**Product**
A bottom track roller for a crawler excavator of about 6 tonnes. Several are bolted in a row under each track frame. They roll on the chain's two rails, carry the machine and keep the chain in line.

**Who needs it**
Owners and repair shops replacing worn rollers. They want to bolt one on and forget it.

**Volume and maker**
- 20,000 a year, by a maker of undercarriage spares.
- Special tools for this roller are justified; new machines are not. Assembly is bench work.

**Loads and duty**
- 6 kN on level ground; 30 kN when half the machine stands on one roller.
- 10 kN side thrust from the chain, either way.
- Travel at up to 5 km/h.
- 2,000 hours without service, in mud, water and stones.
- From -30 °C to 100 °C inside the roller.
- Any lubricant space holds 1 bar of air before delivery.
- Running surfaces stay at 50 HRC or more through 5 mm of wear.

**Frame**
- Two level pads, inner edges 152 mm apart, with 70 mm of free height between them.
- Four tapped M12 holes, 186 mm apart along the roller's axis and 78 mm across. The machine's class 10.9 bolts enter from below.

**Chain**
- Rails 22 mm wide, 95 mm over their outer faces.
- Their running surface lies 77 mm below the pads.
- Outside the rails, the chain is clear for 16 mm below that surface; between them, for 8 mm.

**Limits**
- Length 275 mm, diameter 170 mm.
- Mass 16 kg, for one fitter.

## Design

**What the loads come to**

Level travel at 6 kN puts only 3,000 / (45 × 33) = 2 MPa on each bush. The sizing case is 30 kN on both rails with 10 kN of side thrust. The thrust acts about 70 mm from the axis, so it also tips the roller with 10 kN × 70 mm = 700 N m. The bearings must take that as a couple.

**Where the guides go**

A central guide between the rails has 8 mm of depth. After 5 mm of wear only 3 mm is left for the guide itself. Outside the rails there are 16 mm, so each tread gets one outer flange, 10 mm high, which still clears by 1 mm when worn. The flange roots are 101 mm apart, leaving 3 mm beside each rail.

**Splitting the 77 mm**

Tread radius plus the height of the mounting face above the axis must make 77 mm. A 150 mm tread would put that face 2 mm above the axis, where it would cut into an oil hole through the shaft, and the flanges would reach the 170 mm limit. A 114 mm tread would put it at 20 mm, leaving no flat on a 40 mm shaft. I take a 130 mm tread and 12 mm. The flanges are then 150 mm across, and the shaft keeps a flat 32 mm wide.

**A standing shaft that bears on the frame**

The shell turns on a fixed shaft. Milled flats on the shaft's ends press directly against the pads, so the vertical load does not pass through the end fittings, and the shaft cannot turn. The bolts are 78 mm apart across a 40 mm shaft, so ears are needed. Ears forged on both ends would stop the shaft passing through the shell, so they belong to separate collars. The shaft's flats stand 0.05 mm proud of the collars' faces, and the bolts nip them.

**Plain bushes in oil**

Rolling bearings could carry the load, but they would take every kerb blow on small contacts at standstill. At 5 km/h the shell turns at 83.3 / (π × 0.13) = 204 rpm, so a 45 mm bush slides at only 0.48 m/s. Bronze in oil suits that.

Each bush has about 33 mm of bearing length. At 30 kN it sees 15,000 / (45 × 33) = 10 MPa. The bush centres are 58 mm apart, so the tipping couple adds up to 700 / 0.058 = 12 kN to one of them: 27 kN, or 18 MPa.

The bush's flange takes side thrust against the end of the collar's hub. The contact ring, less its oil grooves, is about 680 mm², so 10 kN gives 15 MPa.

**Shaft strength**

In the combined case the more loaded end of the shaft carries about 18.7 kN. I take the reaction at the bolt line, which is pessimistic because the shaft bears first at the inner end of its flat. The weakest section is the 39.3 mm relief beside the journal: 18.7 kN × 47 mm / 5,900 mm³ = 149 MPa. Quenched and tempered C45 yields at about 370 MPa in this size. The O-ring grooves have 1 mm root radii and lie within the induction-hardened skin.

**Keeping oil in and grit out**

A rubber lip running in mud wears a track in its shaft. I buy floating face seals, 59 × 73 × 20 mm: two lapped iron rings, each pressed and gripped by a rubber ring. Their outer edge slides at 0.78 m/s, well below the 3 m/s or so such seals accept. The collar's rim reaches 7 mm into a recess in the shell with 1.5 mm of radial gap, which keeps stones off the rings. An O-ring squeezed 23% closes the joint between shaft and collar.

Oil enters at a plug in the shaft's end, runs along a 12.5 mm bore and leaves by a 6 mm cross hole. A shallow flat along the top of the journal, the side away from the vertical load, leads it through both bushes.

**Why the shell is two forgings**

Forged in one piece with its axis along the stroke, the waist between the flanges would lock in the die. Two halves draw freely. They also allow an 82 mm oil chamber behind the 52 mm bush seats. The chamber holds about 85 cm³ around the shaft; a plain 52 mm bore over the same length would hold 13 cm³.

A spigot centres the halves and backs the girth weld. The V-groove is 6 mm deep. Side thrust gives at most 13 MPa of bending and 5 MPa of tension there. Both halves are 42CrMo4, because C45 would not harden deep enough for the wear. Its carbon equivalent is high, 0.42 + 0.75 / 6 + (1.05 + 0.22) / 5 = 0.80, so the halves are preheated to 300 °C, welded, cooled slowly and stress-relieved. Mild-steel wire is strong enough: it yields at about 420 MPa, and the weld sees 13 + 5 = 18 MPa. The treads are then induction-hardened, and the bores finished in line.

**Holding the collars before they are bolted on**

The seals push the collars outward. A pin across the axis would open the oil bore. Instead, a soft 3.5 mm wire is driven into a groove shared by shaft and collar. It spans 240° against the collar's 122° opening, so at least 118° stays in the collar's groove however the collar is turned. End play is 0.3 mm with the collars on the shaft's shoulders and 0.7 mm with them out on their wires.

**Making the rest**

- **Collars:** sand-cast ductile iron, parted through the axis with 3° of draft, then turned, milled and drilled.
- **Shaft:** turned, flats milled in one setting, hardened, then ground. Threads and lock grooves stay soft.
- **Bushes:** turned from cast phosphor-bronze tube, seat and bore in one chucking.
- **Plugs:** cold-headed, with rolled threads.
- **Bought:** face seals, O-rings, copper washers and welding wire.

**Assembly**

1. Join, weld, harden and finish the shell; press in the bushes.
2. Fit one seal half into each end of the shell and one into each collar.
3. Put the O-rings on the shaft and slide it through.
4. Push on the collars, hold them against the seals and drive in the wires.
5. Test with air, put in 90 cm³ of oil, fit the plugs with thread locker, and paint.

**Check against the brief**

Release waits for a trial weld in 42CrMo4, cut across to look for cracks.

- **30 kN:** met by the shaft, at 149 MPa against 370 MPa; not yet shown for the bushes, whose 18 MPa is a mean. The rim of the bush's flange may start to yield locally at about 40 kN, an estimate still to be tested. If it yields by 30 kN, the bush's bore must be eased at that end.
- **10 kN thrust:** to be tested. Allowing 55 kN preload a bolt, less an estimated 13 kN spent nipping the shaft, friction holds 2 × 42 × 0.15 = 12.6 kN per collar; scatter in tightening or friction could use up that margin. A collar that slips takes up 0.2 mm of play at its wire and then pulls the shaft, which after another 0.2 mm pulls the other collar. Together they hold 2 × 12.6 = 25 kN. About 80 mm of each wire lies in both grooves, so even the whole thrust shears it at only 10,000 / (80 × 3.5) = 36 MPa. The test must show that the bolts stay tight after such a slip.
- **5 km/h:** not shown. The sliding speed is low, but the friction heat must be worked out, and a long run at 6 kN must keep the oil within 100 °C.
- **2,000 hours in mud, water and stones, -30 to 100 °C:** to be tested, as is shaft fatigue at the grooves.
- **1 bar:** to be tested on every roller.
- **50 HRC through 5 mm:** to be tested on cut shells. I specify 52 HRC and 6 mm; C45 would probably hold 50 HRC for only 3 to 4 mm. 42CrMo4, ordered from the upper part of its hardenability range, still reaches about 54 HRC at 7 mm from a quenched end. Tempering at 180 °C takes off about 2, which leaves 52 HRC. The forgings cost more than in C45.
- **Frame and chain:** met; holes at 186 × 78 mm, rail surface 77 mm below the pads. The shell rises 63 mm between them, where 70 mm is free.
- **Length and diameter:** met, 249 mm of 275 mm and 150 mm of 170 mm.
- **Mass:** met, about 14.5 kg against 16 kg.
- **20,000 a year without new machines:** not shown. The maker has yet to confirm that his forging, welding and hardening lines can take 40,000 shell halves a year.

Two more points stay open. The thrust faces on the collars are bare iron, which relies on oil reaching them; if they scuff in the thrust test, the ends of the hubs must be hardened. Driving a straight wire round 240° needs a shop trial; I expect it to take some hundred newtons.

design.py (build123d, millimetres) builds the pieces and their assembly, and ends with product, the parts list, where each made piece names the folder of its shop programs. Its other words: bodies: what moves as one, the first standing still; joins: how the copies of a body hold; joints: a tree, each at 0 in the pose drawn; rolls: how it runs on the floor; order: each copy with the way it comes from, and how far; show: about six seconds of the product at work; stands: false if it is held, hung or bolted down; mounted: what a wall, door or bench holds; along: threaded on before the wire is fixed; part_of: the larger machine; in_place: wound, tied or threaded where it sits; carries: the load of its use; yearly: how many are made in a year; spec: the ratings, loads, sizes and flows of such a product.

FILE: design.py
"""Bottom track roller of a 6 t crawler excavator: a welded shell that runs in oil on a standing shaft."""
from math import cos, radians, tan

from build123d import *

# The roller's axis is X. Sizes named _X are measured from its middle; outlines are (x, radius, corner radius).

# Shell
FLANGE_D, TREAD_D, WAIST_D = 150, 130, 116
SHELL_X, FLANGE_X, ROOT_X, TREAD_X, WAIST_X = 65, 53.5, 50.5, 19.5, 13.5
BEAD_W, BEAD_H = 13, 1.5  # cap of the girth weld
ROOT_GAP, ROOT_FACE, BEVEL = 3, 1, 30  # its V-groove, down to the spigot
SPIGOT_D, SPIGOT_X, SPIGOT_PLAY = 104, 5.5, 0.1  # centres the halves, butts in the socket and backs the weld
CHAMBER_D, CHAMBER_X = 82, 12  # oil chamber
DISH_D, DISH_DEPTH, RECESS_D = 126, 3, 90  # side of the shell, with room for the collar's cup
SEAT_D = 52  # for the bush

# Floating face seal 59 x 73 x 20, a bought set of two lapped rings and two load rings, and its two housings
SEAL_X, SEAL_GAP = 53.5, 3  # plane of the sealing faces, gap between the housings
SEAL_ID, SEAL_OD, SEAL_W, SEAL_BAND, SEAL_WEDGE = 59, 73, 10, 2.5, 0.25
LAND_W, THROAT_D, THROAT_AT, RING_LIP_D, RING_TAPER = 1.8, 64.8, 8.2, 66, 15
HOUSING_D, HOUSING_AT, HOUSING_LIP_D, HOUSING_DEPTH, HOUSING_TAPER = 77.5, 2.2, 76.6, 10, 10
LOAD_RING_D, LOAD_CORD, LOAD_RING_AT = 64, 6.5, 5.7
MOUTH_X, RIM_X = SEAL_X - SEAL_GAP / 2, SEAL_X + SEAL_GAP / 2
FLOOR_X = MOUTH_X - HOUSING_DEPTH

# Bush
BUSH_BORE, BUSH_FLANGE_D, BUSH_FLANGE_T, BUSH_TIGHT = 45, 57, 4, 0.08
BUSH_L = FLOOR_X - CHAMBER_X
OIL_GROOVE_R, OIL_GROOVE_DEPTH = 3, 0.7  # across the thrust face
END_PLAY = 0.3  # with the collars on the shaft's shoulders

# Shaft
SHAFT_X, TIP_CHAMFER, COLLAR_BORE = 115.5, 1, 40
FLAT_H, FLAT_X, FLAT_R = 12, 71, 4  # the flats bear on the track frame, which keeps the shaft from turning
SHAFT_FLAT_H = FLAT_H + 0.05  # just proud of the collars' faces, so that the bolts nip the shaft
COLLAR_PLAY, BUSH_PLAY = 0.05, 0.35  # pressing the bush in takes 0.08 off its play
END_D, JOURNAL_D = COLLAR_BORE - COLLAR_PLAY, BUSH_BORE - BUSH_PLAY
OIL_FLAT_H = JOURNAL_D / 2 - 0.8
SHOULDER_X = FLOOR_X + BUSH_FLANGE_T + END_PLAY / 2  # sets end play and seal gap
RELIEF_W, RELIEF_D, RELIEF_R = 3.5, 39.3, 0.8  # run-out for the grinding wheel
O_RING_D, O_RING_CORD, O_RING_X = 34.4, 3.1, 64  # JIS B 2401 G35
O_GROOVE_D, O_GROOVE_W, O_GROOVE_R = 35.2, 4.2, 1  # round roots, within the hardened skin
OILWAY_D, CROSS_HOLE_D, TAP_DEPTH = 12.5, 6, 22
WASHER_SEAT_D, PORT_X = 18.5, SHAFT_X - 1  # sunk seat that centres the plug's washer

# Lock wire: soft wire that is driven in at one notch and curls round the groove, until its tail is flush.
# It spans twice the collar's opening, so it keeps the collar on against the seal's push however the collar is turned.
WIRE_D, WIRE_X, WIRE_START = 3.5, 109, 57
WIRE_ARC, WIRE_CHAMFER, LOCK_PLAY = 240, 0.5, 0.2
LOCK_W, LOCK_DEPTH = 4, 1.85
LOCK_GROOVE_D, WIRE_R = COLLAR_BORE - 2 * LOCK_DEPTH, COLLAR_BORE / 2 + LOCK_DEPTH - WIRE_D / 2
SHAFT_LOCK_X, COLLAR_LOCK_X = WIRE_X + WIRE_D / 2 - LOCK_W / 2, WIRE_X - WIRE_D / 2 - LOCK_PLAY + LOCK_W / 2

# Collar; its face and two holes, 186 x 78 over both collars for M12 bolts, meet the track frame
HOLE_X, HOLE_Y, HOLE_D = 93, 39, 14
EAR_X0, EAR_X1, EAR_Y, EAR_R, EAR_T = 73, 110.5, 57, 7.5, 17
BOSS_D, COLLAR_X, SLOT_W, BLEND_R = 56, 124.5, 35, 4
LIP_GAP = 22  # parts the two lips under the plug
SLOT_DEPTH, SLOT_R = 3, 5  # takes the feather edges off the bore
CUP_D, CUP_X, BACK_X, CORED_D, HUB_D = 87, 66, 77, 71.5, 55
SPOT_D, SPOT_DEPTH = 28, 2  # seats for the bolts' washers, with room for a socket
DRAFT, CAST_STOCK = 3, 2

# Oil plug M14 x 1.5 for a 13 mm socket, tightened to 25 N m on a DIN 7603 washer
PLUG_AF, PLUG_HEX_H, PLUG_COLLAR_D, PLUG_COLLAR_T, PLUG_TURN = 13, 4, 18, 2, 20
PLUG_THREAD, PLUG_PITCH, PLUG_L, WASHER_T = 14, 1.5, 17, 1.5

AXIS_Z = FLANGE_D / 2


def section(outline):
    """The closed outline as a sketch, with its corners rounded."""
    with BuildSketch() as sketch:
        with BuildLine():
            FilletPolyline([p[:2] for p in outline], radius=[p[2] for p in outline], close=True)
        make_face()
    return sketch.sketch


def housing(face, way):
    """Seal housing from its mouth inward: retaining lip, then the taper that squeezes the load ring."""
    small = HOUSING_D / 2 - (HOUSING_DEPTH - HOUSING_AT) * tan(radians(HOUSING_TAPER))
    return [(face, HOUSING_LIP_D / 2, 0.5), (face + way * 0.8, HOUSING_LIP_D / 2, 0.5),
            (face + way * HOUSING_AT, HOUSING_D / 2, 2), (face + way * HOUSING_DEPTH, small, 1)]


# Shell half, stretch by stretch from the weld's groove round to the oil chamber
WAIST_R, SPIGOT_R, SOCKET_R, JOINT_X = WAIST_D / 2, (SPIGOT_D - SPIGOT_PLAY) / 2, SPIGOT_D / 2, ROOT_GAP / 2
SHELL_BEVEL = [(JOINT_X, SOCKET_R + ROOT_FACE, 0), (JOINT_X + (WAIST_R - SOCKET_R - ROOT_FACE) * tan(radians(BEVEL)), WAIST_R, 0)]
SHELL_OUTSIDE = [*SHELL_BEVEL, (WAIST_X, WAIST_R, 6), (TREAD_X, TREAD_D / 2, 1), (ROOT_X, TREAD_D / 2, 3),
                 (FLANGE_X, FLANGE_D / 2, 1.5), (SHELL_X, FLANGE_D / 2, 2)]
SHELL_SIDE = [(SHELL_X, DISH_D / 2, 2), (SHELL_X - DISH_DEPTH, DISH_D / 2 - DISH_DEPTH, 2),
              (SHELL_X - DISH_DEPTH, RECESS_D / 2, 1.5), (MOUTH_X, RECESS_D / 2, 1.5)]
SHELL_SEAT = [(FLOOR_X, SEAT_D / 2 + 0.8, 0), (FLOOR_X - 1.2, SEAT_D / 2, 0), (CHAMBER_X, SEAT_D / 2, 0)]
SHELL_CHAMBER = [(CHAMBER_X, CHAMBER_D / 2, 6)]
SPIGOT = [(-SPIGOT_X, CHAMBER_D / 2, 0), (-SPIGOT_X, SPIGOT_R, 1), (JOINT_X, SPIGOT_R, 0.5)]
SOCKET = [(SPIGOT_X, CHAMBER_D / 2, 0), (SPIGOT_X, SOCKET_R, 0.5), (JOINT_X, SOCKET_R, 0.5)]


def shell_half(joint):
    with BuildPart() as half:
        revolve(section(SHELL_OUTSIDE + SHELL_SIDE + housing(MOUTH_X, -1) + SHELL_SEAT + SHELL_CHAMBER + joint), Axis.X)
    return half.part


def make_spigot_half():
    return shell_half(SPIGOT)


def make_socket_half():
    return shell_half(SOCKET)


def make_weld_bead():
    """The filler metal as it lies: the groove full, and a cap over both edges."""
    flank = [(JOINT_X, SPIGOT_R, 0.5), *SHELL_BEVEL, (BEAD_W / 2, WAIST_R, 0)]
    with BuildPart() as bead:
        with BuildSketch():
            with BuildLine():
                groove = [(-x, r, corner) for x, r, corner in flank[::-1]] + flank
                FilletPolyline([p[:2] for p in groove], radius=[p[2] for p in groove[1:-1]])
                SagittaArc((-BEAD_W / 2, WAIST_R), (BEAD_W / 2, WAIST_R), BEAD_H)
            make_face()
        revolve(axis=Axis.X)
    return bead.part


def shaft_groove(x, width, bottom_d, corner):
    return [(x + width / 2, END_D / 2 + 1, 0), (x + width / 2, bottom_d / 2, corner), (x - width / 2, bottom_d / 2, corner), (x - width / 2, END_D / 2 + 1, 0)]


LOCK_GROOVE, O_GROOVE = shaft_groove(SHAFT_LOCK_X, LOCK_W, LOCK_GROOVE_D, 0), shaft_groove(O_RING_X, O_GROOVE_W, O_GROOVE_D, O_GROOVE_R)
SHAFT_SEAT = [(SHAFT_X, END_D / 2 - TIP_CHAMFER, 0), (SHAFT_X - TIP_CHAMFER, END_D / 2, 0), (SHOULDER_X + RELIEF_W, END_D / 2, 0)]
SHAFT_RELIEF = [(SHOULDER_X + RELIEF_W - 1.2, RELIEF_D / 2, RELIEF_R), (SHOULDER_X, RELIEF_D / 2, RELIEF_R)]
SHAFT_JOURNAL = [(SHOULDER_X, JOURNAL_D / 2, 0.6), (0, JOURNAL_D / 2, 0)]
PORT_D = PLUG_THREAD + 0.4  # countersink of the thread
WASHER_SEAT = [(PORT_X, PORT_D / 2, 0), (PORT_X, WASHER_SEAT_D / 2, 0.25), (SHAFT_X, WASHER_SEAT_D / 2, 0)]


def flat_cutter(height):
    """All that lies above a mounting face, out from a rounded step."""
    with BuildPart() as cutter:
        with Locations((FLAT_X, 0, height)):
            Box(COLLAR_X, FLANGE_D, FLANGE_D, align=(Align.MIN, Align.CENTER, Align.MIN))
        fillet(cutter.edges().filter_by(Axis.Y).group_by(Axis.Z)[0].sort_by(Axis.X)[0], FLAT_R)
    return cutter.part


def make_shaft():
    with BuildPart() as shaft:
        port = [(0, OILWAY_D / 2, 0), (PORT_X - TAP_DEPTH, OILWAY_D / 2, 0), (PORT_X - TAP_DEPTH, PLUG_THREAD / 2, 0),
                (PORT_X - (PORT_D - PLUG_THREAD) / 2, PLUG_THREAD / 2, 0), *WASHER_SEAT]
        revolve(section(SHAFT_SEAT + SHAFT_RELIEF + SHAFT_JOURNAL + port), Axis.X)
        for groove in (LOCK_GROOVE, O_GROOVE):
            revolve(section(groove), Axis.X, mode=Mode.SUBTRACT)
        add(flat_cutter(SHAFT_FLAT_H), mode=Mode.SUBTRACT)
        mirror(about=Plane.YZ)
        with Locations((0, 0, OIL_FLAT_H)):
            Box(2 * SHAFT_X, JOURNAL_D, JOURNAL_D, align=(Align.CENTER, Align.CENTER, Align.MIN), mode=Mode.SUBTRACT)
        Cylinder(CROSS_HOLE_D / 2, 2 * JOURNAL_D, rotation=(90, 0, 0), mode=Mode.SUBTRACT)
    return shaft.part


CAST_CUP_R, CAST_END_X, CUP_FLOOR_X = CUP_D / 2 + CAST_STOCK, COLLAR_X + CAST_STOCK, RIM_X + HOUSING_DEPTH
EAR_UNDER = FLAT_H - EAR_T
COLLAR_RIM = [(RIM_X, CUP_D / 2, 1), (CUP_X, CUP_D / 2, 0), (CUP_X + 3, CUP_D / 2 + 3, 0)]
COLLAR_INSIDE = [(SHOULDER_X, COLLAR_BORE / 2 + 1, 0), (SHOULDER_X + 3, COLLAR_BORE / 2, 0), (COLLAR_X, COLLAR_BORE / 2, 0)]
CORED_FLOOR = [(CUP_FLOOR_X + 1, CORED_D / 2, 2), (CUP_FLOOR_X + 1, HUB_D / 2, 2)]
COLLAR_TIP = [(COLLAR_X, BOSS_D / 2 - 1, 0), (COLLAR_X - 2, BOSS_D / 2 + 1, 0)]


def collar_casting():
    """Cup, boss and ears as they leave the sand, parted through the axis, before coring."""
    top, under, boss = FLAT_H + CAST_STOCK, EAR_UNDER - SPOT_DEPTH, BOSS_D / 2
    with BuildPart() as blend:  # fillets from the boss to the ears' ends and undersides
        with BuildSketch(Plane.YZ.offset(EAR_X0)) as web:
            Circle(boss - 0.5)
            with Locations((0, under)):
                Rectangle(2 * EAR_Y, top - under, align=(Align.CENTER, Align.MIN))
            fillet(web.vertices().group_by(Axis.Y)[0].sort_by(Axis.X)[1:3], BLEND_R + 1)
        extrude(amount=COLLAR_X - EAR_X0)
        revolve(section([(EAR_X0, 0, 0), (EAR_X0, boss + 2 * BLEND_R, 0), (EAR_X1 - 0.5, boss + 2 * BLEND_R, 0),
                         (EAR_X1 + 0.5, boss - 0.1, BLEND_R), (COLLAR_X, boss - 0.1, 0), (COLLAR_X, 0, 0)]), Axis.X, mode=Mode.INTERSECT)
    with BuildPart() as casting:
        with BuildSketch() as plan:
            with Locations(((EAR_X0 + EAR_X1) / 2, 0)):
                RectangleRounded(EAR_X1 - EAR_X0, 2 * EAR_Y, EAR_R)
            offset(amount=FLAT_H * tan(radians(DRAFT)))
        extrude(plan.sketch, top, taper=DRAFT)
        extrude(plan.sketch, under, taper=DRAFT)
        fillet(casting.edges().group_by(Axis.Z)[0], 2.5)
        add(blend.part)
        revolve(section([(RIM_X - CAST_STOCK - 7, 0, 0), (RIM_X - CAST_STOCK, CAST_CUP_R, 1.5), (BACK_X, CAST_CUP_R, 3),
                         (BACK_X + 2, boss, BLEND_R), (CAST_END_X, boss, 1.5), (CAST_END_X + 2, 0, 0)]), Axis.X)
    return casting.part


def make_collar():
    with BuildPart() as collar:
        add(collar_casting())
        with Locations(Plane.YZ.offset(SHOULDER_X)):  # hub, whose end takes the side thrust
            Cylinder(HUB_D / 2, CUP_X - SHOULDER_X, align=(Align.CENTER, Align.CENTER, Align.MIN))
        revolve(section([(0, CORED_D / 2, 0), *CORED_FLOOR, (0, HUB_D / 2, 0)]), Axis.X, mode=Mode.SUBTRACT)
        revolve(section([(0, CUP_D, 0), *COLLAR_RIM[::-1], *housing(RIM_X, 1), (CUP_FLOOR_X, CORED_D / 2 - 1, 0), (0, CORED_D / 2 - 1, 0)]),
                Axis.X, mode=Mode.SUBTRACT)
        revolve(section([(0, 0, 0), *COLLAR_INSIDE, *COLLAR_TIP, (2 * COLLAR_X, BOSS_D, 0), (2 * COLLAR_X, 0, 0)]), Axis.X, mode=Mode.SUBTRACT)
        with Locations((COLLAR_LOCK_X, 0, 0)):
            Cylinder(COLLAR_BORE / 2 + LOCK_DEPTH, LOCK_W, rotation=(0, 90, 0), mode=Mode.SUBTRACT)
        add(flat_cutter(FLAT_H), mode=Mode.SUBTRACT)
        with BuildSketch(Plane.XY.offset(FLAT_H - SLOT_DEPTH)):
            with Locations((FLAT_X + 1, 0)):
                RectangleRounded(COLLAR_X, SLOT_W, SLOT_R, align=(Align.MIN, Align.CENTER))
        extrude(amount=BOSS_D, mode=Mode.SUBTRACT)
        with BuildSketch():
            with Locations((SHAFT_X, 0)):
                RectangleRounded(COLLAR_X, LIP_GAP, SLOT_R, align=(Align.MIN, Align.CENTER))
        extrude(amount=-BOSS_D, mode=Mode.SUBTRACT)
        with Locations(*[Plane((HOLE_X, y, EAR_UNDER), z_dir=(0, 0, -1)) for y in (-HOLE_Y, HOLE_Y)]):
            Hole(HOLE_D / 2)
            Cylinder(SPOT_D / 2, BOSS_D, align=(Align.CENTER, Align.CENTER, Align.MIN), mode=Mode.SUBTRACT)
    return collar.part


BUSH_OD = SEAT_D + BUSH_TIGHT
BUSH_OUTSIDE = [(-BUSH_L, BUSH_OD / 2 - 0.6, 0), (2 - BUSH_L, BUSH_OD / 2, 0), (0, BUSH_OD / 2, 0.6),
                (0, BUSH_FLANGE_D / 2, 0.5), (BUSH_FLANGE_T, BUSH_FLANGE_D / 2, 0.5)]
BUSH_INSIDE = [(BUSH_FLANGE_T, BUSH_BORE / 2, 0.5), (-BUSH_L, BUSH_BORE / 2, 0.5)]


def make_bush():
    """Flanged bush, from the back of its flange. The bore is plain; two shallow oil grooves cross the thrust face."""
    with BuildPart() as bush:
        revolve(section(BUSH_OUTSIDE + BUSH_INSIDE), Axis.X)
        with Locations((BUSH_FLANGE_T + OIL_GROOVE_R - OIL_GROOVE_DEPTH, 0, 0)):
            Cylinder(OIL_GROOVE_R, 2 * BUSH_FLANGE_D, rotation=(90, 0, 0), mode=Mode.SUBTRACT)
    return bush.part


TAPER_AT = LAND_W + 0.7
SEAL_OUTSIDE = [(SEAL_W, RING_LIP_D / 2, 0), (SEAL_W - 0.6, RING_LIP_D / 2, 0.4), (THROAT_AT, THROAT_D / 2, 1.5),
                (TAPER_AT, THROAT_D / 2 + (THROAT_AT - TAPER_AT) * tan(radians(RING_TAPER)), 1.5), (LAND_W, SEAL_OD / 2, 0.4), (0, SEAL_OD / 2, 0)]
SEAL_FACE = [(0, SEAL_OD / 2 - SEAL_BAND, 0), (SEAL_WEDGE, SEAL_ID / 2, 0)]
SEAL_BORE = [(SEAL_W, SEAL_ID / 2, 2)]


def make_seal_ring():
    """Metal ring of the face seal, from its sealing band."""
    with BuildPart() as ring:
        revolve(section(SEAL_OUTSIDE + SEAL_FACE + SEAL_BORE), Axis.X)
    return ring.part


def wire_path():
    """The wire as it sits, sprung out against the floor of the collar's groove."""
    with BuildLine() as path:
        ThreePointArc([Vector(0, 0, WIRE_R).rotate(Axis.X, -WIRE_START - share * WIRE_ARC) for share in (0, 0.5, 1)])
    return path.edge()


def make_lock_wire():
    path = wire_path()
    with BuildPart() as wire:
        with BuildSketch(Plane(path @ 0, z_dir=path % 0)):
            Circle(WIRE_D / 2)
        sweep(path=path)
        chamfer([end.edge() for end in wire.faces().filter_by(GeomType.PLANE)], WIRE_CHAMFER)
    return wire.part


PLUG_H = PLUG_COLLAR_T + PLUG_HEX_H
PLUG_CORNER_R = PLUG_AF / 2 / cos(radians(30))
PLUG_NECK_R = (PLUG_THREAD - 0.65 * PLUG_PITCH) / 2  # the blank on which the thread is rolled
PLUG_HEAD = [(0, PLUG_NECK_R, 0.3), (0, PLUG_COLLAR_D / 2, 0.3), (PLUG_COLLAR_T, PLUG_COLLAR_D / 2, 0.8), (PLUG_COLLAR_T, PLUG_CORNER_R, 0),
             (PLUG_H - 0.7, PLUG_CORNER_R, 0), (PLUG_H, PLUG_AF / 2 - 0.3, 0), (PLUG_H, 0, 0)]
PLUG_SHANK = [(-PLUG_L, 0, 0), (-PLUG_L, PLUG_THREAD / 2, 0), (-PLUG_PITCH, PLUG_THREAD / 2, 0), (-PLUG_PITCH, PLUG_NECK_R, 0)]


def make_plug():
    with BuildPart() as plug:
        revolve(section(PLUG_SHANK + PLUG_HEAD), Axis.X)
        with BuildSketch(Plane.YZ.offset(PLUG_COLLAR_T)):
            Circle(PLUG_COLLAR_D)
            RegularPolygon(PLUG_AF / 2, 6, major_radius=False, mode=Mode.SUBTRACT)
        extrude(amount=PLUG_HEX_H, mode=Mode.SUBTRACT)
    return plug.part


def make_washer():
    with BuildPart() as washer:
        with BuildSketch():
            Circle(PLUG_COLLAR_D / 2)
            Circle(PLUG_THREAD / 2 + 0.1, mode=Mode.SUBTRACT)
        extrude(amount=WASHER_T)
    return washer.part


def make_o_ring(bore, cord):
    with BuildPart() as ring:
        Torus((bore + cord) / 2, cord / 2)
    return ring.part


if __name__ == "__main__":
    collar, bush, seal_ring, wire, plug, washer = make_collar(), make_bush(), make_seal_ring(), make_lock_wire(), make_plug(), make_washer()
    load_ring, o_ring = make_o_ring(THROAT_D, LOAD_CORD), make_o_ring(O_GROOVE_D, O_RING_CORD)  # as stretched onto their seats
    right, left = ends = [Location((0, 0, AXIS_Z), (0, 0, turn)) for turn in (0, 180)]
    seals = [end * Location((SEAL_X, 0, 0), (0, 0, turn)) for turn in (180, 0) for end in ends]  # two in the shell, two in the collars
    on_axis = Rot(0, 90, 0)
    assembly = Compound(children=[
        right * make_shaft(),  # Shaft-1
        right * make_spigot_half(),  # Spigot half-1
        left * make_socket_half(),  # Socket half-1
        right * make_weld_bead(),  # Weld bead-1
        *[end * collar for end in ends],  # Collar
        *[end * Pos(FLOOR_X, 0, 0) * bush for end in ends],  # Bush
        *[seal * seal_ring for seal in seals],  # Seal ring
        *[seal * Pos(LOAD_RING_AT, 0, 0) * on_axis * load_ring for seal in seals],  # Load ring
        *[end * Pos(O_RING_X, 0, 0) * on_axis * o_ring for end in ends],  # O-ring
        *[end * Pos(WIRE_X, 0, 0) * wire for end in ends],  # Lock wire
        *[end * Pos(PORT_X, 0, 0) * on_axis * washer for end in ends],  # Plug washer
        *[end * Location((PORT_X + WASHER_T, 0, 0), (side * PLUG_TURN, 0, 0)) * plug for end, side in zip(ends, (1, -1))],  # Oil plug
    ])

PAINT = "#26292e paint"
ENDS = ((1, 1), (2, -1))  # number of the copies at each end, and its side


def seal_half(n, back):
    """A load ring is stretched over the lip at its seal ring's back."""
    return {"group": f"seal half {n}", "steps": [{"put": [f"Seal ring-{n}"]}, {"put": [f"Load ring-{n}"], "from": [back, 0, 0], "travel": 15}]}


def thread(male, start, end):
    return {"male": male, "d": PLUG_THREAD, "pitch": PLUG_PITCH, "from": [start, 0, 0], "to": [end, 0, 0]}


product = {
    "name": "Bottom track roller",
    "yearly": 20000,

    "pieces": {  # the roller also holds 90 cm3 of gear oil, and is painted black as a whole, washers and wire ends too
        "Spigot half": {"folder": "spigot_half", "material": "steel 42CrMo4", "finish": PAINT},
        "Socket half": {"folder": "socket_half", "material": "steel 42CrMo4", "finish": PAINT},
        "Weld bead": {"bought": "welding wire 1.2 mm, ISO 14341 G3Si1", "material": "mild steel S235", "finish": PAINT},
        "Shaft": {"folder": "shaft", "material": "steel C45", "finish": PAINT,
                  "threads": [thread(False, s * PORT_X, s * (PORT_X - TAP_DEPTH)) for _, s in ENDS]},
        "Collar": {"folder": "collar", "material": "ductile iron", "finish": PAINT},
        "Bush": {"folder": "bush", "material": "phosphor bronze", "finish": "bronze"},
        "Seal ring": {"bought": f"ring of a floating face seal {SEAL_ID} x {SEAL_OD} x {2 * SEAL_W}, chilled chromium iron 60 HRC, lapped in pairs",
                      "material": "cast iron", "finish": "steel"},
        "Lock wire": {"folder": "lock_wire", "material": "cold-heading steel C10C", "finish": "blackened steel"},
        "Oil plug": {"folder": "oil_plug", "material": "bolt steel 23MnB4", "finish": PAINT, "threads": [thread(True, -PLUG_PITCH, -PLUG_L)]},
        "Plug washer": {"bought": "DIN 7603 A sealing washer 14 x 18 x 1.5", "material": "copper", "finish": PAINT},
        "Load ring": {"bought": f"ORING {LOAD_RING_D}x{LOAD_CORD}", "material": "rubber NBR", "finish": "black rubber"},  # comes with the seal
        "O-ring": {"bought": f"ORING {O_RING_D}x{O_RING_CORD}", "material": "rubber NBR", "finish": "black rubber"},
    },

    "bodies": {"axle": ["Shaft-1", "Collar-1", "Collar-2"],
               "shell": ["Spigot half-1", "Socket half-1", "Weld bead-1", "Bush-1", "Bush-2", "Seal ring-1", "Seal ring-2", "Load ring-1", "Load ring-2"]},
    "joins": [["Spigot half-1", "Socket half-1", "weld"],  # oil-tight CO2 girth weld, in two passes
              ["Weld bead-1", "Spigot half-1", "weld"], ["Weld bead-1", "Socket half-1", "weld"],
              ["Bush-1", "Spigot half-1", "press"], ["Bush-2", "Socket half-1", "press"],
              *[[f"Oil plug-{n}", "Shaft-1", "glue"] for n, _ in ENDS]],  # thread locker
    # The shell also floats along the shaft by its end play, 0.7 with the collars out on their wires
    "joints": [{"name": "running", "type": "hinge", "on": "axle", "moves": "shell", "at": [0, 0, AXIS_Z], "axis": [1, 0, 0]}],
    "order": [
        {"put": ["Spigot half-1"]},
        {"put": ["Socket half-1"], "from": [-1, 0, 0], "travel": 20},
        {"put": ["Weld bead-1"], "in_place": "poured"},  # laid molten into the groove by the torch
        *[{"put": [f"Bush-{n}"], "from": [s, 0, 0], "travel": 60} for n, s in ENDS],
        *[step for n, s in ENDS for step in (seal_half(n, -s), {"put": [f"@seal half {n}"], "from": [s, 0, 0], "travel": 30})],
        {"group": "shaft", "steps": [{"put": ["Shaft-1"]}, *[{"put": [f"O-ring-{n}"], "from": [s, 0, 0], "travel": 65} for n, s in ENDS]]},
        {"put": ["@shaft"], "from": [1, 0, 0], "travel": 190},
        *[step for n, s in ENDS for step in (
            seal_half(n + 2, s),
            {"group": f"collar {n}", "steps": [{"put": [f"Collar-{n}"]}, {"put": [f"@seal half {n + 2}"], "from": [-s, 0, 0], "travel": 25}]},
            {"put": [f"@collar {n}"], "from": [s, 0, 0], "travel": 75},
            {"put": [f"Lock wire-{n}"], "in_place": "threaded"})],  # driven in straight; the groove curls it
        # The oil is filled in before the second plug
        *[{"put": [f"{name}-{n}"], "from": [s, 0, 0], "travel": 25} for n, s in ENDS for name in ("Plug washer", "Oil plug")],
    ],
    "rolls": {"along": [0, 1, 0], "wheels": [["running", "Spigot half-1", "Socket half-1"]]},
    "show": [{"move": {"roll": 480}, "seconds": 3}, {"move": {"roll": 0}, "seconds": 3}],
    "stands": False, "mounted": ["Collar-1", "Collar-2"], "part_of": "crawler excavator",
    "carries": [{"on": ["Spigot half-1", "Socket half-1"], "newtons": 30000, "way": [0, 0, 1]}],  # half the machine on one roller
    "spec": {
        "size": [2 * COLLAR_X, FLANGE_D, FLANGE_D], "grams": 14000,
        "mates": [[f"Collar-{n}", f"holes {2 * HOLE_Y}"] for n, _ in ENDS],
        "loads": [{"on": "Spigot half-1", "newtons": 10000, "way": [1, 0, 0], "at": [ROOT_X + 1.5, 0, 5]},  # the chain against a flange
                  {"in": "Spigot half-1", "bar": 1}],  # leak test
        # Filling: from a plug's port to the oil chamber
        "flows": [{"of": "oil", "bar": 1, "in": [PORT_X - TAP_DEPTH, 0, AXIS_Z], "out": [0, 0, AXIS_Z + (SEAT_D + CHAMBER_D) / 4], "bore": 5}],
    },
}
